Hello,

We are a university rover team and enter a Mars-style field contest every summer. We need a six-wheeled rover with an arm, driven by radio, that can cross rough ground, pick things up and bring them back. We will build one a year.

It works on dry sand, dust and stones, in sun up to 40 °C. It must cross rocks and steps 120 mm high, climb a loose 20° slope and reach 0.7 m/s. The arm must hold 2 kg at 0.9 m from its shoulder, ahead and to both sides. It must also pick objects up to 80 mm wide off the ground, from straight above, 0.3 m ahead of the front wheels.

A task lasts 1.5 hours at an average draw of 300 W, and our chargers are for 24 V. Ready to drive, the rover must fit on a 1.25 m square and stand under 1.6 m tall. Two of us lift it into a van, so 60 kg is the limit. The rules ask for a red stop button that cuts power to every motor while the computer stays on.

We already own the radio set. It has two flat outdoor units, 80 × 160 × 28 mm, with M4 threads in the back on a 56 × 100 mm rectangle. The rod antenna has two M4 threads 22 mm apart, and its foot must be at least 0.8 m above the ground.

This is a middle-priced machine: we can pay for good bought parts where they save us time, but not for luxury. A small job shop that works in aluminium sheet and machined parts will make the pieces. We can afford one simple mould and no other special tooling. Students put it together with hand tools, and must be able to change a wheel or the battery in the field.

Kind regards,
The rover team

---

## What the ground and the arm ask for

I budget 55 kg. On a 20° slope that needs 55 × 9.81 × sin 20° = 185 N, plus about 76 N of rolling drag in sand (0.15 of the load), so 261 N. For driving over rocks I assume jolts of 3 g, with the arm folded.

The arm's worst case is stretched level with 2 kg. With estimated masses, the shoulder carries (2 × 1.04 + 2 × 0.86 + 4.3 × 0.55 + 2.5 × 0.15) kg·m × 9.81 = 64 Nm. The elbow carries about 27 Nm.

## Keeping six wheels on the rocks

| Choice | Options | Decision |
|---|---|---|
| Suspension | Rigid axles; sprung arms; rocker and bogie | Rigid axles lift wheels off at a 120 mm rock. Springs shift load to the raised wheel. Rocker and bogie need no springs. |
| Link between rockers | Bevel gears in the box; bar over the box | The gears take room amidships and must be bought or cut. The bar is sawn tube. |
| Steering | Four steered corners; skid | Steering adds four motors and drivers. Skid needs none. |
| Wheel drive | Chains from the body; motor in the hub | Chains would have to cross two moving pivots in sand. Hub motors need only a cable. |
| Arm joints | 42 mm gearmotors; strain-wave sets; cycloidal drums | A 42 mm gearhead peaks at 20 Nm. Strain-wave sets are simple but dear. The drum suits the shop. |

The wheels are 320 mm across, so a 120 mm step meets them below the axle. They stand 400 mm apart, which makes the rover 1,120 mm long.

The bogie pivot lies 252 mm behind the front axle and 148 mm ahead of the middle one, so the front wheel is the lighter of the pair and climbs more easily. The worst case is the front and rear wheels on 120 mm rocks with the middle one on the ground. The bogie then tips 17.5° and the rocker 8.3° the other way: 25.8° of the 30° available. A pin in curved slots ends the travel.

The differential bar turns only about 4° for 20° of rocker. With the arm and load stretched ahead, 64 Nm + 13.3 kg × 9.81 × 0.25 m = 97 Nm acts on the rocker axis, leaving out the battery's counterweight. Half goes to each side, and at the rod's 44 mm lever that is 1.1 kN. At the hole for its pivot boss the bar sees 1.1 kN × 245 mm on 100,900 mm⁴, or 68 MPa.

The rear leg is 38 × 2 mm tube. A sixth of the weight at 3 g is 270 N; over 425 mm that gives 59 MPa. Weld heat softens 6061-T6 to a yield of about 115 MPa, so I want that margin; the welds' fatigue life is still to be worked out. The pivots are bored or reamed after welding.

## Wheels that carry their own motors

Each 7 Nm gearmotor sits in a fixed sleeve, with its 26 mm brake behind it in the sleeve's narrower bore. The rim runs round it on two 60 mm bore bearings, and the tyre's middle lies between them. Warmed by 20 °C, the PA12 seats grow about 0.14 mm more than the bearing rings, past their 0.02 mm press, so the rims need screwed-in metal seats. The shaft carries only torque, through a loose hexagon.

Six motors push 6 × 7 / 0.16 = 262 N against the 261 N needed, which leaves no margin. At 53 rpm the rover does 0.89 m/s. Turning on hard ground at a friction of 0.6 takes about 5.5 Nm a wheel, taking the wheel loads as equal.

The one affordable mould goes to the tyre. Its two halves are alike, so one mould makes all twelve. Three foam rings carry the tread, so nothing can puncture.

## An arm built round one drum

The links are 410, 275 and 362 mm long, a reach of 1,047 mm. Shoulder, elbow and wrist share one 100 mm drum, so the shop sets up once for three.

| Axis | Needed | Given |
|---|---|---|
| Yaw | 22 Nm, arm stretched on a 20° side slope | 7 Nm × 88/20 = 31 Nm, rated 30 Nm |
| Shoulder | 64 Nm | 0.6 Nm × 10 × 19 × 0.75 = 85 Nm |
| Elbow | 27 Nm | 85 Nm |
| Wrist | 10 Nm | 85 Nm |
| Roll | Low; the load hangs near the axis | 2 Nm × 76/22, rated 6 Nm |

Each drum has a 10:1 planetary set, then two cycloidal discs half a turn apart inside twenty 6 mm pins. Its 0.7 Nm brake holds 0.7 × 190 = 133 Nm at the output.

A screw and links close the fingers, and the thread holds the grip without power. Even at a thread friction of 0.15 and full opening, each finger presses with about 60 N. At a friction of 0.2 on the object, two bare fingers would hold only 24 N against the load's 20 N, so rubber sleeves cover the claws' tips: at 0.4 they hold 48 N.

## How the shop makes it

| Pieces | Material | Process and what it asks |
|---|---|---|
| Tub, nose, hood, rear wall, lid | Aluminium 5052-H32, 1.9 mm | Laser and fold; this alloy takes the 2 mm bends |
| Rocker plates, fork plates, nose deck | Aluminium 6061-T6 | Laser; fits and threads cut afterwards |
| Legs and bogie arches | Aluminium 6061-T6 tube | Bent and coped, one radius in each piece |
| Axle sleeves, bosses, yaw housing and spindle | Aluminium 6061-T6 | Turned |
| Drum cups | Aluminium 6061-T6 | Milled; pin holes reamed before the chamber opens them |
| Cycloidal discs, drum shafts | Alloy steel 42CrMo4 | Milled, turned |
| Yaw and roll gears; pinions | Aluminium 7075-T6; steel C45 | Turned and hobbed |
| Rims | PA12 | Powder printing; bearing seats bored |
| Tyre halves; foam rings | Natural rubber; foam | Moulded; laser |
| Covers, saddles, fingers, mast fittings | PETG | Filament printing; softens only near 75 °C |

Motors, brakes, planetary sets, bearings, drivers, computer, battery, carbon-fibre tubes, filter cloth and the claws' rubber sleeves are bought.

## Power, stop and cables

The battery holds 24 V × 25 Ah = 600 Wh against 300 W × 1.5 h = 450 Wh. The stop button's closed contact feeds the contactor coil. Pressing it drops the drive rail and lets the brakes of the wheels, the yaw axis and the arm fall in, while the logic rail stays live.

Cables run outside, in loops at the arm joints, and hang from the floor to each axle. They are easy to replace and easy to snag: the hanging ones still need clips along the legs and bogie arches, with slack at the pivots.

## Putting it together and keeping it going

1. Weld the box.
2. Glue the filter cloth over the tub's sides and the hood's slope. Lacquer the power board, with its plugs masked, and fit the bar and the electronics.
3. Hang the rockers with their bogies, then the wheels.
4. Bolt on the yaw unit and add its gears from below.
5. Build the arm outward from the turret.
6. Add the camera bracket, battery, lid and mast.

A wheel comes out of its boss after two screws, the axle cap's four small ones and its cable. Changing it in the field is missed until that cable has a plug: a sealed one for three phases at 8 A peak, the encoder and the brake is still to be chosen. The battery needs three lid screws, two strap screws and its two leads.

## Check against the brief

| Target | Verdict |
|---|---|
| 120 mm rocks | Travel met, 25.8° of 30°; climbing to be tested |
| 20° loose slope | **Missed at the continuous rating**: 262 N against 261 N at 55 kg leaves nothing for the ballast. At the 60 kg limit it takes 284 N, or 7.6 Nm a wheel: over the 7 Nm rating, but well under the 20 Nm peak. The wheel gearheads need a higher ratio and rating, for which the speed leaves room. Motor heat on a long climb is to be tested, as is grip |
| 0.7 m/s | Met, 0.89 m/s |
| 2 kg at 0.9 m | Joints meet it. To the sides the rover stands on level ground: 64 Nm tips it, 55 × 9.81 × 0.41 m = 221 Nm holds it. **Missed straight ahead**: the control holds the load within 0.8 m of the yaw axis, or the rover may pitch about its bogie pivots. That limit is an estimate to be tested. Ballast on the rear legs must win back the missing 0.1 m with a margin; its mass follows from the weighed rover. |
| Ground pick-up 0.3 m ahead | Met, 0.33 m with the gripper upright |
| 80 mm objects | Opening met, 96 mm between the 2 mm rubber sleeves on the claws' tips. The bare edges of the 3 mm plates would hold 24 N against 20 N; at the rubber's friction of 0.4 it is 2 × 60 × 0.4 = 48 N. A 3 g jolt on the way back pulls with 59 N, so the object must ride with a finger under it, and that finger's strength has to be worked out. The hold on a smooth 2 kg object is to be tested |
| 1.5 h at 300 W | Met, 600 Wh against 450 Wh. A 20 Ah battery would have only 6% spare when new and miss it when aged; this one still gives 480 Wh at 80%. It weighs 6 kg and stands 137.5 mm tall. The lid's slope clears it by 3 mm, and its leads leave at the end, below its top |
| 24 V chargers | Voltage met; whether they suit lithium iron phosphate, which ends at 8 × 3.65 = 29.2 V, is to be asked of the team and tested |
| 1.25 m square, 1.6 m tall | Met: 1,120 × 1,014 mm, 1,405 mm tall |
| 60 kg | 55 kg estimated, without the ballast; to be weighed |
| Stop button | Met by the circuit; to be tested |
| Radio set; antenna foot at 0.8 m | Met: each radio hangs on two of its four threads, and the foot is at 0.94 m |
| Sand, dust, sun at 40 °C | **Missed for the electronics**. Main bearings are sealed, and the power board is lacquered. The roll gears and the grip screw run open and need covers. Filter cloth, which still lets warm air out, keeps the wheels' sand out of the tub's sides and the hood's slope, but the windows of the nose, the rear wall and the hood's flat part are still open, and cables leave through some of them. How cloth can close round moving cables has to be worked out before the sand test; the heat is to be tested too |
| One mould | Met |
| Hand tools | Missed in part: screws need no more, but the shop must press in bearings, pins and clinch nuts. Whether the team agrees to that is an open question to them |
| Wheel or battery change in the field | Battery met. **Missed for the wheels** until their cables have a plug |
| Middle price | Not costed; bought parts and shop work must be priced before release |

Two more trade-offs remain. After a stop on a slope, gear friction alone can't be trusted with the 60 × 9.81 × sin 20° × 0.16 / 6 = 5.4 Nm a wheel at the 60 kg limit, or with the 22 Nm at the yaw axis. So the six wheel motors and the yaw motor have spring-applied brakes of 0.2 Nm, which hold 0.2 × 61 = 12 Nm at a wheel and 0.2 × 36 × 88/20 = 32 Nm at the yaw axis; the price is that a rover without power must be carried, not pushed. And the arm must be folded for rough driving, since 3 g on the stretched arm exceeds its brakes, so the control allows only a crawl until it is.

The model below still lacks the ballast, the stronger wheel gearheads, the rims' metal seats, the covers for the roll gears and the grip screw, the plugs and clips of the wheel cables, and the cloth over the other windows and round their cables, and I can't release it without them.

design.py (build123d, millimetres) builds the pieces and their assembly, and ends with product, the parts list, where each made piece names the folder of its shop programs. Its other words: bodies: what moves as one, the first standing still; joins: how the copies of a body hold; joints: a tree, each at 0 in the pose drawn; stops: copies that meet at the end of a range; loops: pins that close a linkage; couples: gears, screws, belts and cables; rolls: how it runs on the floor; cables: drawn only; order: each copy with the way it comes from, and how far; show: about six seconds of the product at work; along: threaded on before the wire is fixed; yearly: how many are made in a year; spec: the ratings, loads, sizes and flows of such a product; drives: what moves each axis; tools: tool points with their payload; tolerances: datums, sizes and fits that matter, by piece. Part 1 of 4:

FILE: design.py
"""Six-wheeled rocker-bogie rover with a five-axis arm. The nose points to -y."""

from cmath import exp
from math import acos, atan2, cos, degrees, dist, hypot, pi, radians, sin, sqrt, tan

from build123d import *


# ---- Stock and screws
SHEET, THIN, LIGHT, PLATE, STOUT, HEAVY, BLOCK, SLAB = 1.9, 3.04, 4.76, 6.35, 7.94, 9.53, 12.7, 19.05
BEND_R = 2
PITCH = {2.5: 0.45, 3: 0.5, 4: 0.7, 5: 0.8, 6: 1, 8: 1.25, 10: 1.5, 16: 2}  # ISO 261 coarse
CLEAR = {2.5: 2.9, 3: 3.4, 4: 4.5, 5: 5.5, 6: 6.6, 8: 9}  # ISO 273 medium
CLINCH = {3: (4.2, 6.3, 1.5), 4: (5.4, 7.9, 2), 5: (6.4, 8.7, 2)}  # shank, body, height
BEARINGS = {626: (6, 19, 6), 688: (8, 16, 5), 6005: (25, 47, 12), 6801: (12, 21, 5), 6802: (15, 24, 5),
            6804: (20, 32, 7), 6805: (25, 37, 7), 6810: (50, 65, 7), 6812: (60, 78, 10)}  # ISO 15: bore, outside, width
SEATS = {number: (outside - (0.01 if outside < 40 else 0.02), width) for number, (_, outside, width) in BEARINGS.items()}  # a light press in the housing
JOURNALS = {number: bore + (0.005 if bore < 20 else 0.01) for number, (bore, _, _) in BEARINGS.items()}  # k5
BOND, DOWEL_OVER, REAMED_UNDER = 0.05, 0.01, 0.02  # play for retaining compound; ISO 8734 m6 pins, and the holes that hold them

# ---- Wheels; z runs outward from the end of the axle boss
WHEEL_R, TYRE_W, TYRE_WALL, TYRE_IN = 160, 136, 2.8, 15
GROUSERS, GROUSER_H, GROUSER_W, ZIGS, ZIG_DEPTH, SIDE_RIBS = 20, 5, 4, 9, 9, 32
TREAD_W, SHOULDER_R = 88, 140
TYRE_OUT, FOAM_T, FOAM_RINGS = TYRE_IN + TYRE_W, 25, 3
RIM_D, RIM_LIP_D, RIM_WALL, SPOKES, WHEEL_PCD = 193, 199, 2, 6, 95
HUB_IN, HUB_OUT = 24, 128  # outer faces of the two bearings
BOSS_D, BOSS_BORE, BOSS_L, MIDDLE_BOSS_L, SHIELD_Z, CAP_T = 50, 40, 64, 104, 17, 4
CAP_PCD = (BOSS_D + BOSS_BORE) / 2
BOSS_SCREWS, BOSS_SCREW_R = (-12, -44), 24.6  # on the underside
SLEEVE_BORE, SLEEVE_PCD = 28.5, 52
MOTOR_D, MOTOR_PCD, MOTOR_SHAFT, MOTOR_SHAFT_L, KEY_W, KEY_TOP = 42, 35, 12, 28, 4, 7.8  # DIN 6885 key
WHEEL_MOTOR_L, YAW_MOTOR_L, HEX_AF, HEX_L = 92, 58, 22.225, 19
MOTOR_BRAKE_D, MOTOR_BRAKE_L = 26, 30  # behind the motor

# ---- Suspension; places are (y, z)
LEG_X, FRONT_Y, MIDDLE_Y, REAR_Y = 298, -420, -20, 380
LEG_D, LEG_WALL = 38, 2
ARCH_SLOPE, ARCH_R, PIVOT_ANGLE, STOP_ANGLE = 40, 200, 15, 26
ARCH_Y, ARCH_HALF = (FRONT_Y + MIDDLE_Y) / 2, (MIDDLE_Y - FRONT_Y) / 2
ARCH_CENTRE = WHEEL_R + ARCH_HALF * tan(radians(ARCH_SLOPE)) - ARCH_R / cos(radians(ARCH_SLOPE))
BOGIE, BOGIE_STOP = [(ARCH_Y + ARCH_R * sin(radians(a)), ARCH_CENTRE + ARCH_R * cos(radians(a))) for a in (PIVOT_ANGLE, STOP_ANGLE)]
BOGIE_SWING, ROCKER_SWING = 30, 20
PIVOT, ROCKER_GAP, ROCKER_R = (-44, 437), 64, 33
LEG_START, LEG_DROP, LEG_END_DROP, LEG_R = (-58, 347), 8, 50, 160
WEB_FROM, WEB_L = 45, 92
LEVER_Y, LEVER_TOP, LEVER_W, LEVER_SCREWS = 24, 500, 24, (430, 385)
ROCKER_IN, ROCKER_OUT = LEG_X - ROCKER_GAP / 2 - STOUT, LEG_X + ROCKER_GAP / 2 + STOUT
CROSS_D, CROSS_WALL, CROSS_HALF, STUB_DEPTH, CROSS_BOLT_X = 38.1, 7.938, 234, 60, 204
PIN_D, PIN_L, BUSH_D, BUSH_L, BUSH_FLANGE = 12, 80, 16, 7.5, 1.5  # ISO 7379 shoulder screw
STUB_WASHER, STUB_END = 6, ROCKER_OUT + 28
BAR_W, BAR_H, BAR_WALL, BAR_Z, BAR_HALF = 50.8, 19.05, 3.175, 473, 232
BAR_HEAD = BAR_Z + 2 * (BUSH_L + BUSH_FLANGE) - 0.8  # under the pivot screw's head, with 0.4 of end play
BAR_WINDOWS, BAR_WINDOW = (52, 118, 180), (40, 30, 6)
BALL_D, BALL_NECK, SOCKET_L, STUD_L = 13, 13, 30, 16.5  # DIN 71802 M8
BAR_BALL = (BAR_HALF + BALL_NECK, PIVOT[0], BAR_Z + BAR_H / 2)
LEVER_BALL = (LEG_X - ROCKER_GAP / 2 - BALL_NECK, LEVER_Y, LEVER_TOP)
ROD_L = dist(BAR_BALL, LEVER_BALL)
GUIDE_X, GUIDE_W, GUIDE_TOP, GUIDE_SCREWS, STRAP_T = 107, 22, 499, (-108, 10), 6

# ---- Chassis
FLOOR, SHELF, ROOF, BODY_HALF, BODY_REAR = 340, 445, 500, 228, 233
HOOD_Y, HOOD_SLOPE, ROOF_REAR, LID_SKIRT = 19, 50, 196, 34
HOOD_L = (ROOF - SHEET - SHELF) / sin(radians(HOOD_SLOPE))
HOOD_TOP_Y = HOOD_Y + HOOD_L * cos(radians(HOOD_SLOPE))
TRUSS_PITCH, TRUSS_WEB, STOP_X, STOP_HOLE = 107, 9, 163, 22.3  # IEC 60947-5-1 panel hole
LID_SCREWS = (-170, 0, 170)
CLOTH_T = 0.5
NOSE_HALF, NOSE_Y, CHIN_Y, NOSE_REAR, DECK, DECK_REAR, FORE_DECK_Y = 86, -382, -366, -20, 411.5, -215, -140
NOSE_LEAN = degrees(atan2(CHIN_Y - NOSE_Y, DECK - STOUT - FLOOR))
WING_OUT, WING_IN = (BODY_HALF - SHEET - 2.5, -66), (NOSE_HALF + 0.05, -112)
WING_L, WING_H = dist(WING_OUT, WING_IN), SHELF - FLOOR - 2 * SHEET
WINDOW, WINDOW_AT, BEZEL, BEZEL_SCREWS = (68, 50), (58, 56), (102, 82), ((-43, -33), (43, -33))
BELLY_SCREWS = [(x, y) for x in (-75, 75) for y in (-345, -190)]
BRACKET_W, BRACKET_T, BRACKET_DROP_Y, BRACKET_TIP, BRACKET_SCREWS, CAMERA_Y = 58, 5, -482, (-530, 364), ((-17, 40), (17, 40)), -515
BATTERY, BATTERY_Y, BATTERY_STRAP_X, PAD_T, PAD_SQUEEZED = (180, 120, 137.5), 150, 105, 3, 2
UNIT_SCREW = 18  # each bought unit has two M4 threads this far from its middle
UNIT_SIZES = {"Motor driver": (70, 50, 14, 7), "Converter": (56, 46, 16, 6), "Computer": (100, 80, 26, 12),
              "Navigation unit": (52, 40, 14), "Main fuse": (56, 28, 18)}  # length, width, height, fins
WHEEL_DRIVERS, ARM_DRIVERS = [(-165, y) for y in (5, 70, 135)], [(-41, -62), (41, -62), (0, -122)]
CONVERTERS, COMPUTER_AT, NAVIGATOR_AT, CONTACTOR_AT, FUSE_AT = [(125, -5), (188, -5)], (0, 35), (-165, 195), (188, 88), (125, 60)
POWER_BOARD, POWER_BOARD_AT, BOARD_T, BOARD_LIFT = (100, 84), (168, 172), 1.6, 10
POWER_HOLES = [(x * (POWER_BOARD[0] / 2 - 5), y * (POWER_BOARD[1] / 2 - 5)) for x in (-1, 1) for y in (-1, 1)]
POWER_PLUGS = {"battery": (-24, -24), "contactor": (0, -30), "wheels": (13, 16), "arm": (31, 16), "logic": (-33, 6), "stop": (-33, 26), "coil": (-20, 26)}
CABLE_HOLES, GROMMET_D = {"front": (145, -58), "middle": (180, -48), "rear": (104, 214)}, 16  # on each side
MAST_FOOT, MAST_HEAD, MAST_D = (250, 256, 460), (82, 338, 965), 20
MAST_WAY = (Vector(MAST_HEAD) - Vector(MAST_FOOT)).normalized()
MAST_SCREWS, MAST_FLANGE = [(x, z) for x in (155, 195) for z in (398, 440)], 8
SWITCH_AT = (-190, BODY_REAR, 410)
HEAD_W, RAIL_Y, RAIL_SCREWS, RADIO_Z, RADIO_SCREW = 40, 27, (-10, 12), -150, 50

# ---- Arm: lengths, and the pose as parked
YAW_Y, SHOULDER_Z, UPPER_ARM, FOREARM = -295, 541, 410, 275
YAW, SHOULDER, ELBOW, WRIST = -5, -59, 134, 31
BASE_SQUARE, BASE_R, SKIRT_D, SKIRT_H, TURRET_Z, TURRET_R = 130, 58, 110, 22.2, 444.3, 58
HOUSING_D, HOUSING_FLANGE, HOUSING_PCD, MOUNT_PCD, SPINDLE_PCD = 82, 103, 93, 73.5, 64
YAW_LOW, YAW_HIGH = 378, 436  # outer faces of the two bearings
YAW_MODULE, YAW_TEETH, YAW_PINION, YAW_FACE, BACKLASH = 1.5, 88, 20, 12, 0.1
YAW_CENTRES = YAW_MODULE * (YAW_TEETH + YAW_PINION) / 2
YAW_GEAR_Z, YAW_STOP_R = YAW_LOW - 21, 58

# ---- Joint drums; z runs along the axis from the middle of the fork, +x to the arm tube
FORK_HALF, DRUM_R, TIE_R, TIES, RIB_R, EAR_R = 43, 50, 50.5, 6, 3.5, 4.5
LID_Z, BAND_Z, CUP_Z, CUP_END, DRUM_END = -39, -34, -11, 35, 42
TUBE_X = (CUP_Z + CUP_END) / 2
PAD_X, PAD_SCREWS, FOOT = 56, (32, 42), (44, 54)
RING_PINS, RING_R, RING_PIN_D, ECCENTRIC, DISC_T, DISC_PLAY = 20, 41, 6, 1.25, 6, 0.04
OUTPUT_PINS, OUTPUT_R, ROLLER_D, OUTPUT_PCD, PILOT_D = 6, 24.5, 8, 38, 20
LEDGE_Z, CHAMBER_Z, CHAMBER_END, CAM_Z, CARRIER_Z = -2, 14.5, 30.5, (14.8, 22.2), 29.5
STATOR_D, ROTOR_D, STACK, MOTOR_CARRIER_PCD, BRAKE_PCD = 60, 37.4, (-22.5, -11.5), 76, 48
INPUT_FLATS, SPACER_D = 8, 4.5
FIRST_STAGE, SECOND_STAGE = 10, RING_PINS - 1
ENCODER_D, ENCODER_PCD, LEAD_ANGLE, LEAD_Z = 38, 30, 60, -26
BASE_AT, BASE_W, BASE_SCREWS, TURRET_SCREWS, FORK_DOWEL = 64, 50, (-16, 16), (-29, 0, 29), 5
TURRET_AT = SHOULDER_Z - TURRET_Z - BLOCK
HARNESS_D, CABLE_TIES = 8, (165, 235)
TUBE_D, SOCKET_D, SOCKET_H, SOCKET_FLOOR, SPIGOT_D = 36, 40, 45, 5, 34
HARNESS_AT = (TUBE_D + HARNESS_D) / 2 + 0.3
UPPER_TUBE = UPPER_ARM - PAD_X - LIGHT - BASE_AT - BLOCK - 2 * SOCKET_FLOOR
FORE_TUBE = FOREARM - 2 * (PAD_X + LIGHT + SOCKET_FLOOR)

# ---- Roll unit and gripper; z runs along the tool from the wrist axis
ROLL_PLATE_Z, ROLL_SEAT, ROLL_GEAR_Z, ROLL_FACE, ROLL_TEETH, ROLL_PINION = 92, (88, 114), 116, 8, 76, 22
ROLL_CENTRES, ROLL_OFFSET, ROLL_PCD, ROLL_MOTOR_PCD = (ROLL_TEETH + ROLL_PINION) / 2, 7, 52, 31
ROLL_MOTOR_SCREWS = [(ROLL_CENTRES + ROLL_OFFSET + ROLL_MOTOR_PCD / 2 * cos(radians(a)), ROLL_MOTOR_PCD / 2 * sin(radians(a))) for a in (60, 120, 240, 300)]
GRIP_Z, GRIP_STEP, GRIP_PCD, GRIP_MOTOR_PCD, GRIP_GAP, GRIP_SPACER_D = 194, 172, 44, 26, 27, 6
FINGER_PIVOT, FINGER_PIN, NUT_PIN, CLAW_TIP = (51, 241), (30, 226), (9, 252), (8, 362)  # (y, z)
CLAW_SCREWS, FINGER_W, GRIP_PIN_D, OPENING = ((35, 315), (30, 334)), 26, 5, 100  # the opening is between the bare claws
CLAW_SLEEVE = 2
NOSE_BLOCK_Z, NOSE_SCREW_Y, SCREW_Z, THREAD_Z = 271, 13, 200, 240
LINK_L, LINK_X = dist(FINGER_PIN, NUT_PIN), GRIP_GAP / 2 + THIN + 0.3

LOW, HIGH = (Align.CENTER, Align.CENTER, Align.MIN), (Align.CENTER, Align.CENTER, Align.MAX)
FLIP = Rot(180, 0, 0)


# ---------------------------------------------------------------- Sketches and holes

def half_section(start, outside, inside=(), edge=0.4):
    """Half of a turned section. Each step is (diameter, up to z); outer corners get a lead-in chamfer."""
    def stairs(steps):
        heights = [start] + [z for _, z in steps]
        return [(d / 2, z) for (d, _), low, high in zip(steps, heights, heights[1:]) for z in (low, high)]
    corners = [Vector(p) for p in stairs(outside) + stairs(inside or [(0, outside[-1][1])])[::-1]]
    points = []
    for before, corner, after in zip(corners[-1:] + corners, corners, corners[1:] + corners[:1]):
        a, b = before - corner, after - corner
        if edge and corner.X > 0 and b.cross(a).Z > 0 and min(a.length, b.length) > 2.4 * edge:
            points += [corner + a.normalized() * edge, corner + b.normalized() * edge]
        else:
            points.append(corner)
    return Plane.XZ * Face(Wire.make_polygon(points))


def outline(discs):
    """A face wrapped anticlockwise, like a belt, round discs (x, y, r); a negative r makes a hollow."""
    spans = []
    for (x0, y0, r0), (x1, y1, r1) in zip(discs, discs[1:] + discs[:1]):
        turn = atan2(y1 - y0, x1 - x0) - acos((r0 - r1) / hypot(x1 - x0, y1 - y0))
        out = Vector(cos(turn), sin(turn))
        spans.append((Vector(x0, y0) + out * r0, Vector(x1, y1) + out * r1))
    edges = []
    for (a, b), (c, _) in zip(spans, spans[1:] + spans[:1]):
        edges.append(Edge.make_line(a, b))
        if (c - b).length > 1e-6:
            edges.append(Edge.make_tangent_arc(b, b - a, c))
    return Face(Wire(edges))


def window(corners, web=TRUSS_WEB, r=2.5):
    """A truss window with round corners, half a web inside its field."""
    with BuildSketch() as sketch:
        Polygon(*corners, align=None)
        offset(amount=-web / 2 - r, kind=Kind.INTERSECTION)
        offset(amount=r)
    return sketch.face()


def truss(x0, x1, low, high, fields):
    """Triangular windows, point up and point down in turn, with a half one at each end."""
    nodes = [(x0 + (x1 - x0) * k / fields, high if k % 2 else low) for k in range(fields + 1)]
    nodes = [(x0, high), *nodes, (x1, low if fields % 2 else high)]
    return [window(nodes[k:k + 3]) for k in range(fields + 1)]


def folded(points, thickness=SHEET, radius=BEND_R):
    """The section of a folded sheet about its middle line."""
    with BuildSketch() as sketch:
        with BuildLine():
            FilletPolyline(*points, radius=radius + thickness / 2)
        trace(line_width=thickness)
    return sketch.face()


def arc_slot(centre, through, low, high, width):
    """A curved slot for a pin that swings about centre from low to high degrees."""
    start = degrees(atan2(through[1] - centre[1], through[0] - centre[0]))
    with BuildSketch() as sketch:
        with BuildLine():
            path = CenterArc(centre, dist(centre, through), start + low, high - low)
        SlotArc(path, width)
    return sketch.face()


def gear(module, teeth):
    """A spur gear of 20 degrees pressure angle, with a tooth on +x."""
    pitch_r = module * teeth / 2
    base_r, tip_r, root_r = pitch_r * cos(radians(20)), pitch_r + module, pitch_r - 1.25 * module
    def involute(r):
        pressure = acos(min(base_r / r, 1))
        return tan(pressure) - pressure
    def flank(r, side, tooth):
        half = (pi * module / 2 - BACKLASH) / (2 * pitch_r) + involute(pitch_r) - involute(r)
        return Vector(r, 0).rotate(Axis.Z, degrees(side * half) + 360 * tooth / teeth)
    foot_r, edges = max(base_r, root_r), []
    for k in range(teeth):
        edges += [Edge.make_three_point_arc(*(flank(r, side, k) for r in (foot_r, pitch_r, tip_r))) for side in (-1, 1)]
        edges += [Edge.make_line(flank(tip_r, -1, k), flank(tip_r, 1, k)), Edge.make_line(flank(root_r, 1, k), flank(root_r, -1, k + 1))]
        if foot_r > root_r:
            edges += [Edge.make_line(flank(root_r, side, k), flank(foot_r, side, k)) for side in (-1, 1)]
    return Face(Wire(edges))


def keyway():
    """The DIN 6885 keyway of a gearmotor's shaft."""
    return outline([(0, -KEY_W / 2, 0), (KEY_TOP, -KEY_W / 2, 0), (KEY_TOP, KEY_W / 2, 0), (0, KEY_W / 2, 0)])


def circle_of(count, diameter, z=0.0, start=0.0):
    return [Rot(0, 0, start + 360 * k / count) * Pos(diameter / 2, 0, z) for k in range(count)]


def facing(origin, z_dir, x_dir=None):
    return Plane(origin, x_dir=x_dir, z_dir=z_dir).location


def holes(places, d, depth):
    """Holes in the piece being built; each goes down from its place."""
    with Locations(*places):
        Cylinder(d / 2, depth, align=HIGH, mode=Mode.SUBTRACT)


def tapped(places, d, depth):
    """Blind threads, with three pitches of tap drill under them."""
    holes(places, d, depth)
    holes(places, round(d - PITCH[d], 1), depth + 3 * PITCH[d])


def countersunk(places, d, depth):
    """Clearance holes for ISO 10642 heads."""
    holes(places, CLEAR[d], depth)
    with Locations(*places):
        Cone(CLEAR[d] / 2, 1.12 * d, 1.12 * d - CLEAR[d] / 2, align=HIGH, mode=Mode.SUBTRACT)


def cut_through(faces, plane=Plane.XY, reach=500):
    extrude(Sketch([plane * face for face in faces]), amount=reach, both=True, mode=Mode.SUBTRACT)


def rod(d, low, high, at=(0, 0), mode=Mode.ADD):
    with Locations((*at, low)):
        Cylinder(d / 2, high - low, align=LOW, mode=mode)


def swung(point, centre, angle):
    turned = Vector(point[0] - centre[0], point[1] - centre[1]).rotate(Axis.Z, angle)
    return centre[0] + turned.X, centre[1] + turned.Y


def root_of(function, low, high):
    """Where a function that only rises or falls passes zero."""
    for _ in range(50):
        middle = (low + high) / 2
        low, high = (middle, high) if function(middle) * function(low) > 0 else (low, middle)
    return low


def rod_error(rocker, bar):
    """How far a tie rod would be stretched at these angles."""
    lever = (LEVER_BALL[0], *swung(LEVER_BALL[1:], PIVOT, rocker))
    return dist(lever, (*swung(BAR_BALL[:2], (0, PIVOT[0]), bar), BAR_BALL[2])) - ROD_L


def nut_lift(angle):
    """The nut's travel when a finger is swung from its parked pose; a positive angle shuts it."""
    y, z = swung(FINGER_PIN, FINGER_PIVOT, angle)
    return z + sqrt(LINK_L ** 2 - (y - NUT_PIN[0]) ** 2) - NUT_PIN[1]


BAR_SWING = max(abs(root_of(lambda bar: rod_error(side * ROCKER_SWING, bar), -10, 10)) for side in (-1, 1))
ROCKER_RANGE = sorted(root_of(lambda rocker: rod_error(rocker, side * BAR_SWING), -30, 30) for side in (-1, 1))
GUIDE_GAP = BAR_W / 2 / cos(radians(BAR_SWING)) + (GUIDE_X + GUIDE_W / 2) * tan(radians(BAR_SWING))
FINGER_SHUT, FINGER_OPEN = [root_of(lambda a: swung(CLAW_TIP, FINGER_PIVOT, a)[0] - y, -40, 20) for y in (CLAW_SLEEVE + 0.4, OPENING / 2)]


# ---------------------------------------------------------------- Standard parts

def key_socket(top, across, depth):
    extrude(Face(Wire.make_polygon([Vector(across / sqrt(3), 0, top).rotate(Axis.Z, 60 * k) for k in range(6)])), depth, dir=(0, 0, -1), mode=Mode.SUBTRACT)


def make_cap_screw(d, length):
    head, key = {3: (5.5, 2.5), 4: (7, 3), 5: (8.5, 4), 6: (10, 5), 8: (13, 6)}[d]
    with BuildPart() as screw:
        revolve(half_section(-length, [(d, 0), (head, d)], edge=0.3), Axis.Z)
        key_socket(d, key, 0.55 * d)
    return screw.part


def make_button_screw(d, length):
    head, key = {2.5: (4.7, 1.5), 3: (5.7, 2), 4: (7.6, 2.5), 5: (9.5, 3), 6: (10.5, 4), 8: (14, 5)}[d]
    with BuildPart() as screw:
        rod(d, -length, 0)
        rod(head, 0, 0.15 * d)
        with Locations((0, 0, 0.15 * d)):
            Cone(head / 2, 0.65 * key, 0.4 * d, align=LOW)
        key_socket(0.55 * d, key, 0.35 * d)
    return screw.part


def make_sunk_screw(d, length):
    with BuildPart() as screw:
        rod(d, -length, 0)
        Cone(d / 2, 1.12 * d, 0.62 * d, align=HIGH)
        key_socket(0, {3: 2, 4: 2.5, 5: 3}[d], 0.4 * d)
    return screw.part


def make_set_screw(d, length):
    with BuildPart() as screw:
        rod(d, -length, 0)
        key_socket(0, d / 2, d / 2)
    return screw.part


def make_lock_nut(d):
    across, body, height = {3: (5.5, 2.4, 4), 6: (10, 5.2, 7), 10: (16, 8.4, 11.4), 16: (24, 14.8, 19.6)}[d]
    with BuildPart() as nut:
        with BuildSketch():
            RegularPolygon(across / 2, 6, major_radius=False)
        extrude(amount=body)
        with Locations((0, 0, body)):
            Cone(0.47 * across, 0.4 * across, height - body, align=LOW)
        Hole(d / 2)
    return nut.part


def make_ring(bore, outside, low, high):
    """An insert, spacer, tube or pin: plain and round."""
    with BuildPart() as ring:
        revolve(half_section(low, [(outside, high)], [(bore, high)], edge=0), Axis.Z)
    return ring.part


def make_clinch_nut(d):
    shank, body, height = CLINCH[d]
    with BuildPart() as nut:
        revolve(half_section(-0.9, [(shank, 0), (body, height)], [(d, height)], edge=0), Axis.Z)
    return nut.part


def make_inner_ring(number):
    bore, outside, width = BEARINGS[number]
    return make_ring(bore, bore + 0.32 * (outside - bore), 0, width)


def make_outer_ring(number):
    """With its balls, cage and seals."""
    bore, outside, width = BEARINGS[number]
    return make_ring(bore + 0.32 * (outside - bore) + 0.5, outside, 0, width)


def make_clip(groove, outside, thickness, mouth):
    with BuildPart() as clip:
        with BuildSketch():
            Circle(outside / 2)
            Circle(groove / 2, mode=Mode.SUBTRACT)
            Rectangle(outside, mouth, align=(Align.MIN, Align.CENTER), mode=Mode.SUBTRACT)
        extrude(amount=thickness)
    return clip.part


def make_shoulder_screw():
    with BuildPart() as screw:
        revolve(half_section(-PIN_L - 16, [(10, -PIN_L), (PIN_D - 0.03, 0), (18, 9)]), Axis.Z)
        key_socket(9, 6, 5)
    return screw.part


def make_ball_stud():
    with BuildPart() as stud:
        Sphere(BALL_D / 2)
        revolve(half_section(-BALL_NECK - STUD_L, [(8, -BALL_NECK), (12, 2.5 - BALL_NECK), (6.5, -2)], edge=0), Axis.Z)
    return stud.part


def make_ball_socket():
    """Its shank lies along +x."""
    with BuildPart() as socket:
        revolve(half_section(-4, [(20, 9)], edge=2), Axis.Z)
        with Locations(Rot(0, 90, 0)):
            Cylinder(6.5, SOCKET_L, align=LOW)
        Sphere(BALL_D / 2 + 0.03, mode=Mode.SUBTRACT)
        with Locations((0, 0, -4)):
            Cone(8, 5.1, 4, align=HIGH, mode=Mode.SUBTRACT)
        holes([facing((SOCKET_L, 0, 0), (1, 0, 0))], 8, 15)
    return socket.part


def make_grommet():
    with BuildPart() as grommet:
        revolve(half_section(-SHEET - 1.5, [(GROMMET_D + 2.4, -SHEET), (GROMMET_D, 0), (22, 2)], [(5.2, 2)]), Axis.Z)
    return grommet.part


def make_cable_tie():
    """Drawn shut round an arm tube and the harness."""
    def band(grow):
        return outline([(0, 0, TUBE_D / 2 + grow), (0, HARNESS_AT, HARNESS_D / 2 + 0.3 + grow)])
    with BuildPart() as tie:
        extrude(band(1.2), 2.4, both=True)
        with Locations((TUBE_D / 2 + 3, 0, 0)):
            Box(5, 6, 7)
        cut_through([band(0)])
    return tie.part


# ---------------------------------------------------------------- Bought units

def make_gearmotor(length):
    """Brake, brushless motor, encoder and planetary gearhead; the shaft leaves along +z."""
    with BuildPart() as case:
        revolve(half_section(-length - MOTOR_BRAKE_L, [(MOTOR_BRAKE_D, -length), (MOTOR_D - 4, 8 - length), (MOTOR_D, 0), (25, 2)], [(0, -12), (MOTOR_SHAFT + 0.1, 2)]), Axis.Z)
        holes(circle_of(4, MOTOR_PCD, start=45), 4, 8)
    return case.part


def make_gearmotor_shaft():
    with BuildPart() as shaft:
        rod(MOTOR_SHAFT, -11.8, MOTOR_SHAFT_L)
        with Locations((0, 0, MOTOR_SHAFT_L - 1)):
            Box(KEY_TOP - 0.3, KEY_W - 0.03, HEX_L - 2, align=(Align.MIN, Align.CENTER, Align.MAX))
    return shaft.part


def make_roll_motor():
    """Its shaft stands off the middle of the can."""
    with BuildPart() as case:
        rod(36, -24, 0, (ROLL_OFFSET, 0))
        rod(33, -60, -24, (ROLL_OFFSET, 0))
        rod(26, -68, -60, (ROLL_OFFSET, 0))
        rod(12, 0, 6)
        holes([Pos(0, 0, 6)], 6.1, 14)
        holes([Pos(x - ROLL_CENTRES, y) for x, y in ROLL_MOTOR_SCREWS], 3, 6)
    return case.part


def make_grip_motor():
    with BuildPart() as case:
        revolve(half_section(-60, [(32, 0), (14, 2)], [(0, -8), (6.1, 2)]), Axis.Z)
        holes(circle_of(4, GRIP_MOTOR_PCD, start=45), 3, 6)
    return case.part


def make_flat_shaft(length):
    """A small gearmotor's shaft, with its flat toward +x."""
    with BuildPart() as shaft:
        rod(6, -7.8, length)
        with Locations((2.5, 0, length)):
            Box(2, 6, length - 7, align=(Align.MIN, Align.CENTER, Align.MAX), mode=Mode.SUBTRACT)
    return shaft.part


def make_stator():
    with BuildPart() as stator:
        revolve(half_section(STACK[0] - 2.5, [(55, STACK[0]), (STATOR_D, STACK[1]), (55, STACK[1] + 2.5)],
                             [(41, STACK[0]), (ROTOR_D + 1, STACK[1]), (41, STACK[1] + 2.5)], edge=0), Axis.Z)
    return stator.part


def make_brake():
    with BuildPart() as brake:
        revolve(half_section(BAND_Z, [(58, -26)], [(19, -29.5), (41, -27.5), (19, -26)], edge=0), Axis.Z)
        holes([place * FLIP for place in circle_of(3, BRAKE_PCD, BAND_Z)], 3, 7)
    return brake.part


def make_brake_disc():
    with BuildPart() as disc:
        revolve(half_section(BAND_Z + 0.5, [(17, -29.3), (40, -27.7), (17, -26)], [(10, -26)], edge=0), Axis.Z)
        with Locations((4.2, 0, -26)):
            Box(2, 6, 7.5, align=(Align.MIN, Align.CENTER, Align.MAX))
    return disc.part


def make_planet_carrier():
    with BuildPart() as carrier:
        revolve(half_section(3.8, [(46, 7.5)], [(12.04, 7.5)], edge=0), Axis.Z)
        with Locations(*circle_of(3, 30, -1.5)):
            Cylinder(11.8, 5.3, align=LOW)
        with Locations(*circle_of(2, INPUT_FLATS + 0.1, 3.8)):
            Box(3, 10, 3.7, align=(Align.MIN, Align.CENTER, Align.MIN))
    return carrier.part


def make_sun():
    with BuildPart() as sun:
        revolve(half_section(-10.5, [(5.02, -2.5), (6, 3.3)], edge=0), Axis.Z)
    return sun.part


def make_unit(length, width, height, fins=0):
    """A boxed unit with two threads underneath and a row of sockets on top."""
    with BuildPart() as unit:
        Box(length, width, height, align=LOW)
        fillet(unit.edges().filter_by(Axis.Z), 3)
        with Locations((0, 8 - width / 2, height)):
            Box(length - 16, 9, 7, align=LOW)
        if fins:
            with Locations((0, 8, height)), GridLocations((length - 12) / fins, 1, fins, 1):
                Box(1.5, width - 24, 7, align=LOW)
        holes([Pos(x, 0) * FLIP for x in (-UNIT_SCREW, UNIT_SCREW)], 4, 8)
    return unit.part


def make_contactor():
    with BuildPart() as contactor:
        Box(56, 40, 9, align=LOW)
        rod(39, 9, 44)
        for x in (-10, 10):
            rod(9, 44, 52, (x, 0))
        holes([Pos(x, 0) * FLIP for x in (-UNIT_SCREW, UNIT_SCREW)], 4, 8)
    return contactor.part


def make_battery():
    with BuildPart() as battery:
        Box(*BATTERY, align=LOW)
        fillet(battery.edges(), 4)
    return battery.part


def make_battery_pad():
    with BuildPart() as pad:
        Box(BATTERY[0] - 30, 38, PAD_T, align=HIGH)
    return pad.part


def make_stop_button():
    with BuildPart() as button:
        revolve(half_section(-14, [(22, 0), (29, 12), (20, 18), (36, 30)], edge=0), Axis.Z)
        fillet(button.edges().sort_by(Axis.Z)[-1], 5)
    return button.part


def make_switch_knob():
    with BuildPart() as knob:
        revolve(half_section(-14, [(22, 0), (40, 10)], edge=1), Axis.Z)
        with Locations((0, 0, 10)):
            Box(10, 36, 12, align=LOW)
    return knob.part


def make_contact_block(size):
    with BuildPart() as block:
        Box(size, size, 34, align=HIGH)
        holes([Pos()], 22, 14)
    return block.part


def make_display():
    with BuildPart() as display:
        with BuildSketch():
            RectangleRounded(WINDOW[0] - 1, WINDOW[1] - 1, 3)
        extrude(amount=SHEET)
        Box(WINDOW[0] + 3, WINDOW[1] + 3, 10, align=HIGH)
        with Locations((0, BEZEL_SCREWS[0][1], 0)):
            Box(BEZEL[0] - 6, 15, 10, align=HIGH)
        holes([Pos(*at) for at in BEZEL_SCREWS], 3, 7)
    return display.part


def make_camera():
    with BuildPart() as camera:
        Box(30, 24, 26, align=HIGH)
        with Locations(facing((0, -12, -13), (0, -1, 0))):
            Cylinder(7, 5, align=LOW)
        holes([Pos()], 6, 8)
    return camera.part


def make_thumb_screw():
    with BuildPart() as screw:
        revolve(half_section(-11, [(6, 0), (22, 8)], edge=0.8), Axis.Z)
        holes([Pos(0, 0, 8)], 7, 2)
    return screw.part


def make_radio():
    """Its back lies on z = 0; y is upright."""
    with BuildPart() as radio:
        Box(80, 160, 28, align=LOW)
        fillet(radio.edges().filter_by(Axis.Y).group_by(Axis.Z)[-1], 14)
        for x in (-22, 22):
            with Locations(facing((x, 80, 12), (0, 1, 0))):
                Cylinder(4, 12, align=LOW)
        holes([Pos(x, y) * FLIP for x in (-28, 28) for y in (-RADIO_SCREW, RADIO_SCREW)], 4, 8)
    return radio.part


def make_antenna():
    """Its mounting face lies on x = 0."""
    with BuildPart() as antenna:
        rod(38, -22, 50, (-21, 0))
        rod(34, 50, 440, (-21, 0))
        with Locations((-6, 0, 0)):
            Box(12, 20, 44)
        fillet(antenna.edges().sort_by(Axis.Z)[-1], 10)
        holes([facing((0, 0, z), (1, 0, 0)) for z in RAIL_SCREWS], 4, 13)
    return antenna.part


# ---------------------------------------------------------------- Wheels

def tyre_section(grow, bead_r):
    """The carcass, grown or shrunk by so much, down to bead_r."""
    crown_r, slope = WHEEL_R - GROUSER_H + grow, atan2(WHEEL_R - GROUSER_H - SHOULDER_R, (TYRE_W - TREAD_W) / 2)
    side, tread = TYRE_W / 2 + min(grow, 0), TREAD_W / 2 + grow * tan(slope / 2)
    shoulder_r = crown_r - (side - tread) * tan(slope)
    corners = [(bead_r, -side), (shoulder_r, -side), (crown_r, -tread), (crown_r, tread), (shoulder_r, side), (bead_r, side)]
    return Plane.XZ * Face(Wire.make_polygon(corners))


def make_tyre_half():
    zigzag = [(ZIG_DEPTH / 2 * (-1) ** k, (TYRE_W - 2) * (k / ZIGS - 0.5)) for k in range(ZIGS + 1)]
    band = [(y + GROUSER_W / 2, z) for y, z in zigzag] + [(y - GROUSER_W / 2, z) for y, z in zigzag[::-1]]
    with BuildPart() as grouser:
        extrude(Plane.YZ * Face(Wire.make_polygon(band)), WHEEL_R + 1, dir=(1, 0, 0))
        extrude(tyre_section(GROUSER_H - 0.1, RIM_D / 2), 20, both=True, mode=Mode.INTERSECT)
        extrude(tyre_section(-1, RIM_D / 2 - 1), 20, both=True, mode=Mode.SUBTRACT)
    with BuildPart() as tyre:
        revolve(tyre_section(0, RIM_D / 2), Axis.Z)
        revolve(tyre_section(-TYRE_WALL, RIM_D / 2 - 1), Axis.Z, mode=Mode.SUBTRACT)
        with PolarLocations(0, GROUSERS):
            add(grouser.part)
        with Locations(*circle_of(SIDE_RIBS, SHOULDER_R + RIM_LIP_D / 2 + 2, TYRE_W / 2, 3)):
            Box(SHOULDER_R - RIM_LIP_D / 2 - 4, 1.6, 1.4)
        split(bisect_by=Plane.XY)
    return tyre.part


def make_foam_ring():
    with BuildPart() as ring:
        rod(2 * (WHEEL_R - GROUSER_H - TYRE_WALL) - 0.4, 0, FOAM_T)
        Hole(RIM_D / 2)
    return ring.part


def wheel_window(inner_r, outer_r, spoke):
    """The openings between the spokes, with a spoke on +x."""
    with BuildSketch() as sketch:
        Circle(outer_r)
        Circle(inner_r, mode=Mode.SUBTRACT)
        apex = spoke / 2 / sin(pi / SPOKES)
        Polygon((apex, 0), (apex + 150, -150 * tan(pi / SPOKES)), (apex + 150, 150 * tan(pi / SPOKES)), align=None, mode=Mode.INTERSECT)
        fillet(sketch.vertices(), 5)
    return [Rot(0, 0, (k + 0.5) * 360 / SPOKES) * sketch.face() for k in range(SPOKES)]


def make_rim():
    seat, width = SEATS[6812]
    with BuildPart() as rim:
        revolve(half_section(TYRE_IN - 2, [(RIM_LIP_D, TYRE_IN), (RIM_D - 0.2, TYRE_OUT)], [(RIM_D - 2 * RIM_WALL, TYRE_OUT)]), Axis.Z)
        rod(RIM_D - RIM_WALL, HUB_IN + 1, HUB_IN + 3.5)
        cut_through(wheel_window(62, 86, 34))
        with BuildSketch(Plane.XY.offset(HUB_IN + 1)):
            with PolarLocations(RIM_D / 4 - 0.5, SPOKES):
                Rectangle(RIM_D / 2 - 1, 1.8)
        extrude(amount=TYRE_OUT - HUB_IN - 1)
        rod(seat + 7, HUB_IN, TYRE_OUT)
        with Locations(*circle_of(SPOKES, WHEEL_PCD, TYRE_OUT)):
            Cylinder(6.5, 16, align=HIGH)
        revolve(half_section(HUB_IN, [(seat, HUB_IN + width), (seat - 4, HUB_IN + width + 4), (seat + 2, HUB_OUT - width - 4), (seat - 4, HUB_OUT - width),
                                      (seat, HUB_OUT), (seat + 1, TYRE_OUT)], edge=0), Axis.Z, mode=Mode.SUBTRACT)
        holes(circle_of(SPOKES, WHEEL_PCD, TYRE_OUT), 6, 11)
    return rim.part


def make_wheel_disc():
    with BuildPart() as disc:
        with BuildSketch():
            Circle(RIM_LIP_D / 2)
            RegularPolygon(HEX_AF / 2 + 0.15, 6, major_radius=False, mode=Mode.SUBTRACT)
        extrude(amount=THIN)
        cut_through(wheel_window(57, 90, 16))
        holes(circle_of(SPOKES, WHEEL_PCD, THIN), CLEAR[5], THIN)
    return disc.part


def make_drive_hexagon():
    """Drives the wheel disc and forgives misalignment"""
    with BuildPart() as hexagon:
        with BuildSketch():
            RegularPolygon(HEX_AF / 2, 6, major_radius=False)
        extrude(amount=HEX_L)
        Hole(MOTOR_SHAFT / 2)
        cut_through([keyway()])
        holes([facing((0, HEX_AF / 2, 8), (0, 1, 0))], 4, 6)
    return hexagon.part


def make_axle_sleeve():
    bore, width = JOURNALS[6812], BEARINGS[6812][2]
    with BuildPart() as sleeve:
        revolve(half_section(-54, [(BOSS_BORE - 0.04, SHIELD_Z + THIN), (65, HUB_IN), (bore, HUB_IN + width + 2), (50, HUB_OUT - 15), (bore, HUB_OUT)],
                             [(SLEEVE_BORE, HUB_OUT - WHEEL_MOTOR_L - 4), (MOTOR_D + 2, HUB_OUT)]), Axis.Z)
        tapped(circle_of(4, SLEEVE_PCD, HUB_OUT), 4, 9)
        holes([facing((-BOSS_BORE / 2, 0, z), (-1, 0, 0)) for z in BOSS_SCREWS], 5, 7)
    return sleeve.part


def make_motor_plate():
    """Carries the gearmotor and keeps the outer bearing"""
    with BuildPart() as plate:
        rod(65, 0, LIGHT)
        Hole(12.6)
        holes(circle_of(4, MOTOR_PCD, LIGHT, 45) + circle_of(4, SLEEVE_PCD, LIGHT), CLEAR[4], LIGHT)
    return plate.part


def axle_boss(length):
    """The leg meets it on +x."""
    with BuildPart() as boss:
        revolve(half_section(-length, [(BOSS_D, 0)], [(BOSS_BORE, 0)]), Axis.Z)
        screws = [facing((-BOSS_D / 2, 0, z), (-1, 0, 0)) for z in BOSS_SCREWS]
        holes(screws, CLEAR[5], 7)
        tapped([place * FLIP for place in circle_of(4, CAP_PCD, -length, 45)], 2.5, 6)
        mouth = 5.6 + BOSS_D / 2 - BOSS_SCREW_R
        with Locations(*screws):
            Cone(CLEAR[5] / 2, mouth, mouth - CLEAR[5] / 2, align=HIGH, mode=Mode.SUBTRACT)
    return boss.part


def make_axle_boss():
    return axle_boss(BOSS_L)


def make_middle_boss():
    return axle_boss(MIDDLE_BOSS_L)


def make_axle_collar():
    end = SHIELD_Z - 0.2
    with BuildPart() as collar:
        revolve(half_section(0, [(57, end)], [(BOSS_BORE + 0.6, end)], edge=0.6), Axis.Z)
    return collar.part


def make_hub_shield():
    """Keeps sand off the inner bearing's seal."""
    with BuildPart() as shield:
        rod(84, 0, THIN)
        Hole(BOSS_BORE / 2 + 0.2)
    return shield.part


def make_axle_cap():
    with BuildPart() as cap:
        revolve(half_section(-4, [(BOSS_BORE - 0.5, 0), (53, CAP_T)], [(35, CAP_T - SHEET), (GROMMET_D, CAP_T)], edge=0.6), Axis.Z)
        holes(circle_of(4, CAP_PCD, CAP_T, 45), CLEAR[2.5], CAP_T)
    return cap.part


# ---------------------------------------------------------------- Rockers, bogies and differential; flat pieces are drawn in (y, z)

ARCH_PATH = [(FRONT_Y, WHEEL_R), (ARCH_Y, WHEEL_R + ARCH_HALF * tan(radians(ARCH_SLOPE))), (MIDDLE_Y, WHEEL_R)]
KNEE_Y = (WHEEL_R - LEG_START[1] + REAR_Y * tan(radians(LEG_END_DROP)) - LEG_START[0] * tan(radians(LEG_DROP))) / (tan(radians(LEG_END_DROP)) - tan(radians(LEG_DROP)))
LEG_PATH = [LEG_START, (KNEE_Y, LEG_START[1] - (KNEE_Y - LEG_START[0]) * tan(radians(LEG_DROP))), (REAR_Y, WHEEL_R)]


def bent_tube(corners, radius, origin):
    with BuildPart() as tube:
        with BuildLine() as path:
            FilletPolyline(*[Vector(c) - Vector(origin) for c in corners], radius=radius)
        with BuildSketch(Plane(path.wire() @ 0, x_dir=(0, 0, 1), z_dir=path.wire() % 0)):
            Circle(LEG_D / 2)
            Circle(LEG_D / 2 - LEG_WALL, mode=Mode.SUBTRACT)
        sweep(path=path.wire())
    return tube.part


def make_bogie_arch():
    with BuildPart() as arch:
        add(bent_tube(ARCH_PATH, ARCH_R, BOGIE))
        for at, d in ((ARCH_PATH[0], BOSS_D), (ARCH_PATH[2], BOSS_D), (BOGIE, 25), (BOGIE_STOP, 8)):
            holes([Pos(at[0] - BOGIE[0], at[1] - BOGIE[1], LEG_D)], d, 2 * LEG_D)
    return arch.part


def make_rear_leg():
    with BuildPart() as leg:
        add(bent_tube(LEG_PATH, LEG_R, PIVOT))
        holes([Pos(REAR_Y - PIVOT[0], WHEEL_R - PIVOT[1], LEG_D)], BOSS_D, 2 * LEG_D)
    return leg.part


def make_bogie_sleeve():
    half = ROCKER_GAP / 2 - BUSH_FLANGE - 0.2
    with BuildPart() as sleeve:
        revolve(half_section(-half, [(24.9, half)], [(BUSH_D, half)]), Axis.Z)
    return sleeve.part


def make_pivot_bush():
    with BuildPart() as bush:
        revolve(half_section(-BUSH_L, [(BUSH_D + 0.04, 0), (20, BUSH_FLANGE)], [(PIN_D + 0.03, BUSH_FLANGE)], edge=0.3), Axis.Z)
    return bush.part


def make_rocker_plate():
    def near(y, z):
        return y - PIVOT[0], z - PIVOT[1]
    with BuildPart() as plate:
        with BuildSketch():
            add(outline([(0, 0, ROCKER_R), (*near(*BOGIE), 17), (*near(*swung(BOGIE_STOP, BOGIE, -BOGIE_SWING)), 13), (*near(-30, 315), 12),
                         (*near(LEVER_Y, LEVER_SCREWS[1]), 14), (*near(LEVER_Y, LEVER_SCREWS[0]), 14)]))  # the rear edge
            Circle(27.1, mode=Mode.SUBTRACT)
            add(arc_slot(near(*BOGIE), near(*BOGIE_STOP), -BOGIE_SWING, BOGIE_SWING, 8.4), mode=Mode.SUBTRACT)
        extrude(amount=STOUT)
        holes([Pos(*near(*BOGIE), STOUT)], PIN_D, STOUT)
        holes([Pos(*near(LEVER_Y, z), STOUT) for z in LEVER_SCREWS], CLEAR[8], STOUT)
    return plate.part


def make_bearing_ring():
    seat, width = SEATS[6005]
    with BuildPart() as ring:
        revolve(half_section(-2 * STOUT, [(2 * ROCKER_R - 4, -STOUT), (54, 0)], [(seat - 5, -width - 0.1), (seat, 0)]), Axis.Z)
    return ring.part


def make_rocker_web():
    with BuildPart() as web:
        Box(ROCKER_GAP, WEB_L, PLATE, align=LOW)
    return web.part


def make_leg_seat():
    """Takes the rear leg between the rocker plates"""
    with BuildPart() as seat:
        Box(ROCKER_GAP, 56, HEAVY, align=LOW)
        Hole(LEG_D / 2 + 0.15)
    return seat.part


def make_stub_axle():
    with BuildPart() as stub:
        revolve(half_section(CROSS_HALF - STUB_DEPTH + 2, [(24.92, CROSS_HALF), (31.5, ROCKER_IN), (25, ROCKER_OUT - 0.5), (16, STUB_END)],
                             [(12, CROSS_HALF + 10), (0, STUB_END)]), Axis.Z)
        holes([facing((13, 0, CROSS_BOLT_X), (1, 0, 0))], CLEAR[6], 26)
    return stub.part


def make_stub_washer():
    """Bears on the bearing's inner ring only."""
    with BuildPart() as washer:
        revolve(half_section(0, [(31.5, STUB_WASHER)], [(16.2, STUB_WASHER)]), Axis.Z)
    return washer.part


def make_rocker_spacer():
    half = ROCKER_GAP / 2 + STOUT - BEARINGS[6005][2]
    with BuildPart() as spacer:
        revolve(half_section(-half, [(31.5, half)], [(25.1, half)]), Axis.Z)
    return spacer.part


def lever_outline():
    """Across the rocker from its inner plate, and up from the ball stud."""
    bar, foot = LEVER_SCREWS[0] - LEVER_TOP, LEVER_SCREWS[1] - LEVER_TOP - 10
    return outline([(0, SLAB / 2, 0), (0, foot, 0), (LEVER_W, foot, 0), (LEVER_W + 9, bar - 20, -9), (ROCKER_GAP, bar - 11, 0),
                    (ROCKER_GAP, bar + 11, 0), (LEVER_W + 24, bar + 35, -24), (LEVER_W, SLAB / 2, 0)])


def lever_screws():
    return [facing((0, z - LEVER_TOP, 0), (-1, 0, 0)) for z in LEVER_SCREWS] + [facing((ROCKER_GAP, LEVER_SCREWS[0] - LEVER_TOP, 0), (1, 0, 0))]


def make_lever():
    with BuildPart() as lever:
        extrude(lever_outline(), SLAB / 2, both=True)
        fillet(lever.edges().filter_by(Axis.X).group_by(Axis.Y)[-1], 8)
        holes([facing((0, 0, 0), (-1, 0, 0))], 8, LEVER_W)
        tapped(lever_screws(), 8, 14)
    return lever.part


def make_tie_rod():
    half = ROD_L / 2 - SOCKET_L
    with BuildPart() as tie:
        revolve(half_section(-half - 13, [(8, -half - 2.5), (6.2, -half), (12.5, half), (6.2, half + 2.5), (8, half + 13)]), Axis.Z)
    return tie.part


def bar_windows():
    with BuildSketch() as sketch:
        with Locations(*[(side * x, 0) for x in BAR_WINDOWS for side in (-1, 1)]):
            RectangleRounded(*BAR_WINDOW)
    return sketch.faces()


def make_differential_bar():
    with BuildPart() as bar:
        with BuildSketch(Plane.YZ):
            RectangleRounded(BAR_W, BAR_H, 1.5)
            Rectangle(BAR_W - 2 * BAR_WALL, BAR_H - 2 * BAR_WALL, mode=Mode.SUBTRACT)
        extrude(amount=BAR_HALF - HEAVY, both=True)
        extrude(Sketch(bar_windows()), BAR_H, dir=(0, 0, 1), mode=Mode.SUBTRACT)
        Hole(15)
    return bar.part


def make_bar_plug():
    with BuildPart() as plug:
        Box(BAR_W, BAR_H, HEAVY, align=LOW)
        Hole(4)
    return plug.part


def make_bar_boss():
    with BuildPart() as boss:
        revolve(half_section(0, [(29.9, BAR_H), (44, BAR_H + 6)], [(BUSH_D, 2 * BUSH_L + 0.3), (21, BAR_H + 6)]), Axis.Z)
    return boss.part


def make_bar_post():
    """Stands through the cross tube"""
    top = BAR_Z - BUSH_FLANGE - PIVOT[1]
    with BuildPart() as post:
        revolve(half_section(BAR_HEAD - PIVOT[1] - PIN_L, [(19.9, CROSS_D / 2), (28, top)], [(PIN_D, top)]), Axis.Z)
    return post.part


def make_guide_saddle():
    """Sits on the cross tube; its two posts stop the bar. The bridge between them takes the moment"""
    front, rear, bridge = GUIDE_SCREWS[0] - 11, GUIDE_SCREWS[1] + 7, BAR_Z - 2
    ahead, behind = PIVOT[0] - GUIDE_GAP, PIVOT[0] + GUIDE_GAP
    with BuildPart() as saddle:
        with BuildSketch(Plane.YZ):
            Polygon((front - 5, SHELF - 25), (front, SHELF - 25), (front, SHELF), (rear, SHELF), (rear, GUIDE_TOP), (behind, GUIDE_TOP), (behind, bridge),
                    (ahead, bridge), (ahead, GUIDE_TOP), (front, GUIDE_TOP), (front, SHELF + 30), (front - 5, SHELF + 20), align=None)
            with Locations(PIVOT):
                Circle(CROSS_D / 2 + 0.4, mode=Mode.SUBTRACT)
        extrude(amount=GUIDE_W / 2, both=True)
        holes([Pos(0, y, GUIDE_TOP) for y in GUIDE_SCREWS], CLEAR[5], GUIDE_TOP - SHELF)
    return saddle.part


def make_guide_strap():
    with BuildPart() as strap:
        with BuildSketch():
            with Locations((0, sum(GUIDE_SCREWS) / 2)):
                RectangleRounded(GUIDE_W, GUIDE_SCREWS[1] - GUIDE_SCREWS[0] + 20, 3)
        extrude(amount=STRAP_T)
        countersunk([Pos(0, y, STRAP_T) for y in GUIDE_SCREWS], 5, STRAP_T)
    return strap.part


# ---------------------------------------------------------------- Chassis, drawn in place

UNITS = WHEEL_DRIVERS + CONVERTERS + [COMPUTER_AT, NAVIGATOR_AT, CONTACTOR_AT, FUSE_AT]
EAVES = ROOF_REAR + ROOF - SHEET / 2  # y + z along the middle of the lid's skirt
HOOD_FACE = facing((0, HOOD_Y - SHEET / 2 * tan(radians(HOOD_SLOPE / 2)), SHELF), (0, -sin(radians(HOOD_SLOPE)), cos(radians(HOOD_SLOPE))), (1, 0, 0))
STOP_PLACE = HOOD_FACE * Pos(STOP_X, 36)
LID_PLACES = [facing((x, ROOF_REAR + LID_SKIRT - 9, EAVES - ROOF_REAR - LID_SKIRT + 9), (0, 1, 1), (1, 0, 0)) * Pos(0, 0, SHEET / 2) for x in LID_SCREWS]
CHIN_FACE = facing((0, CHIN_Y, FLOOR), (0, -cos(radians(NOSE_LEAN)), -sin(radians(NOSE_LEAN))), (1, 0, 0))
REAR_FACE = facing((0, BODY_REAR, 0), (0, 1, 0), (-1, 0, 0))
SWITCH_PLACE = facing(SWITCH_AT, (0, 1, 0), (1, 0, 0))
MAST_PLACES = [facing((x, BODY_REAR, z), (0, 1, 0)) for x, z in MAST_SCREWS]


def unit_screws(units, z):
    return [Pos(x + side * UNIT_SCREW, y, z) for x, y in units for side in (-1, 1)]


def make_tub():
    half, under = BODY_HALF - SHEET / 2, EAVES - SHEET / sqrt(2)
    front, rear, low, high = WING_OUT[1] - 5, BODY_REAR, FLOOR + 12, SHELF + 5
    with BuildPart() as tub:
        extrude(Plane.XZ * folded([(-half, ROOF), (-half, FLOOR + SHEET / 2), (half, FLOOR + SHEET / 2), (half, ROOF)]), 300, both=True)
        side = outline([(-200, FLOOR - 1, 0), (rear, FLOOR - 1, 0), (rear, under - rear, 0), (under - ROOF + SHEET - 1.6, ROOF - SHEET - 4, 4), (HOOD_TOP_Y - 1, ROOF - SHEET, 0),
                        (HOOD_Y - 3, SHELF + 4, -4), (PIVOT[0] + 34, SHELF + 6, -6), (*PIVOT, 27), (front, FLOOR + 10, 0), (-200, FLOOR + 10, 0)])
        extrude(Plane.YZ * side, 300, both=True, mode=Mode.INTERSECT)
        plan = [(-300, front), (1 - WING_OUT[0], front), (-WING_IN[0], WING_IN[1] - 5), (WING_IN[0], WING_IN[1] - 5), (WING_OUT[0] - 1, front), (300, front), (300, 300), (-300, 300)]
        extrude(Face(Wire.make_polygon(plan)), 600, both=True, mode=Mode.INTERSECT)
        windows = truss(front + 5, 55, low, PIVOT[1] - 30, 3) + truss(55, rear - 5, low, high, 4) + truss(HOOD_TOP_Y + 5, ROOF_REAR, high, ROOF - 8, 4)
        cut_through(windows, Plane.YZ)
        holes([facing((300, *PIVOT), (1, 0, 0))], CROSS_D + 0.3, 600)
        top = FLOOR + SHEET
        holes(unit_screws(UNITS + ARM_DRIVERS[:2], top), CLEAR[4], SHEET)
        holes([Pos(side * BATTERY_STRAP_X, BATTERY_Y, top) for side in (-1, 1)], CLINCH[5][0], SHEET)
        holes([Pos(POWER_BOARD_AT[0] + x, POWER_BOARD_AT[1] + y, top) for x, y in POWER_HOLES], CLINCH[3][0], SHEET)
        holes([Pos(side * x, y, top) for x, y in CABLE_HOLES.values() for side in (-1, 1)], GROMMET_D, SHEET)
    return tub.part


def make_rear_wall():
    y, eaves = BODY_REAR - SHEET / 2, EAVES - SHEET * sqrt(2)
    with BuildPart() as wall:
        extrude(Plane.YZ * folded([(y, FLOOR + SHEET), (y, eaves - y), (y - 19, eaves - y + 19)]), BODY_HALF - SHEET, both=True)
        for side in (-1, 1):  # clear of the tub's bends
            with Locations((side * (BODY_HALF - SHEET), y, FLOOR + SHEET)):
                Box(5, 5, 5, rotation=(0, 45, 0), mode=Mode.SUBTRACT)
        cut_through(truss(-140, 155, FLOOR + 8, SHELF, 5), Plane(REAR_FACE), 3)
        holes([place * Pos(0, 0, -SHEET) for place in LID_PLACES], CLINCH[4][0], SHEET)
        holes(MAST_PLACES, CLEAR[5] + 0.5, SHEET)
        holes([SWITCH_PLACE], STOP_HOLE, SHEET)
    return wall.part

def make_hood():
    with BuildPart() as hood:
        low, high = SHELF - SHEET / 2, ROOF - 1.5 * SHEET
        extrude(Plane.YZ * folded([(PIVOT[0] + 18.1, low), (HOOD_Y, low), (HOOD_TOP_Y, high), (HOOD_TOP_Y + 15, high)]), BODY_HALF - SHEET, both=True)
        cut_through(truss(-2 * TRUSS_PITCH, 2 * TRUSS_PITCH, 15, 58, 8)[:7], Plane(HOOD_FACE), 3)
        holes([STOP_PLACE], STOP_HOLE, SHEET)
        with BuildSketch(Plane.XY.offset(SHELF)):
            with Locations(*[(x, -2) for x in (-175, -50, 50, 175)]):
                RectangleRounded(62, 22, 3)
        extrude(amount=-SHEET, mode=Mode.SUBTRACT)
        holes([Pos(side * GUIDE_X, GUIDE_SCREWS[1], SHELF) for side in (-1, 1)], CLINCH[5][0], SHEET)
    return hood.part


def make_lid():
    z = ROOF - SHEET / 2
    with BuildPart() as lid:
        extrude(Plane.YZ * folded([(HOOD_TOP_Y - 1, z), (ROOF_REAR, z), (ROOF_REAR + LID_SKIRT, z - LID_SKIRT)], radius=BEND_R + 2), BODY_HALF, both=True)
        holes(LID_PLACES, CLEAR[4], SHEET)
    return lid.part


def make_side_cloth():
    """Keeps the wheels' sand out of the tub's side windows; drawn in (y, z)"""
    front, rear, low, waist, high, eaves = WING_OUT[1] - 3, BODY_REAR - 4, FLOOR + 7, PIVOT[1] - 30, ROOF - 8, EAVES - 6
    with BuildPart() as cloth:
        extrude(outline([(front, low, 0), (rear, low, 0), (rear, eaves - rear, 0), (eaves - high, high, 0), (HOOD_TOP_Y + 1, high, 0), (51, SHELF, 0), (51, waist, 0), (front, waist, 0)]), CLOTH_T, dir=(0, 0, 1))
    return cloth.part


def make_hood_cloth():
    """Covers the windows in the hood's slope, beside the stop button"""
    with BuildPart() as cloth:
        extrude(outline([(-218, 11, 0), (STOP_X - 16, 11, 0), (STOP_X - 16, 62, 0), (-218, 62, 0)]), CLOTH_T, dir=(0, 0, 1))
    return cloth.part


def make_nose():
    half, floor, under = NOSE_HALF - SHEET / 2, FLOOR + SHEET, DECK - STOUT
    with BuildPart() as nose:
        extrude(Plane.XZ * folded([(-half, ROOF), (-half, floor + SHEET / 2), (half, floor + SHEET / 2), (half, ROOF)]), 400, both=True)
        side = outline([(CHIN_Y - 2, FLOOR, 0), (NOSE_REAR, FLOOR, 0), (NOSE_REAR, PIVOT[1], 0), (PIVOT[0] - 24, PIVOT[1], 0), (PIVOT[0] - 24, SHELF - SHEET, 0), (FORE_DECK_Y, SHELF - SHEET, 0),
                        (DECK_REAR, under + 12, 0), (DECK_REAR, under, 0), (NOSE_Y, under, 0), (CHIN_Y - 2, FLOOR + 8, 0)])
        extrude(Plane.YZ * side, 100, both=True, mode=Mode.INTERSECT)
        waist = (FLOOR + SHELF) / 2 + 3
        lattice = truss(DECK_REAR, WING_IN[1] - 2, floor + 7, waist - 4, 4) + truss(DECK_REAR + 50, WING_IN[1] - 2, SHELF - 14, waist - 4, 2)
        cut_through(truss(CHIN_Y + 1, DECK_REAR, under - 2, floor + 7, 3) + lattice, Plane.YZ)
        cut_through([outline([(-90, 372, 8), (-45, 372, 8), (-45, 395, 8), (-90, 395, 8)])], Plane.YZ)  # cable way
        holes([facing((100, *PIVOT), (1, 0, 0))], CROSS_D + 0.3, 200)
        cut_through([outline([(-68.5, -400, 0), (68.5, -400, 0), (56.5, -188, 12), (-56.5, -188, 12)])])  # lets the yaw gears in
        holes([Pos(x, y, floor + SHEET) for x, y in BELLY_SCREWS], CLINCH[4][0], SHEET)
        holes(unit_screws(ARM_DRIVERS, floor + SHEET), CLEAR[4], SHEET)
    return nose.part


def make_belly_plate():
    """Keeps stones out of the yaw gears"""
    with BuildPart() as plate:
        extrude(outline([(-78, CHIN_Y + 4, 4), (78, CHIN_Y + 4, 4), (78, -172, 4), (-78, -172, 4)]), SHEET)
        holes([Pos(x, y, SHEET) for x, y in BELLY_SCREWS], CLEAR[4], SHEET)
    return plate.part
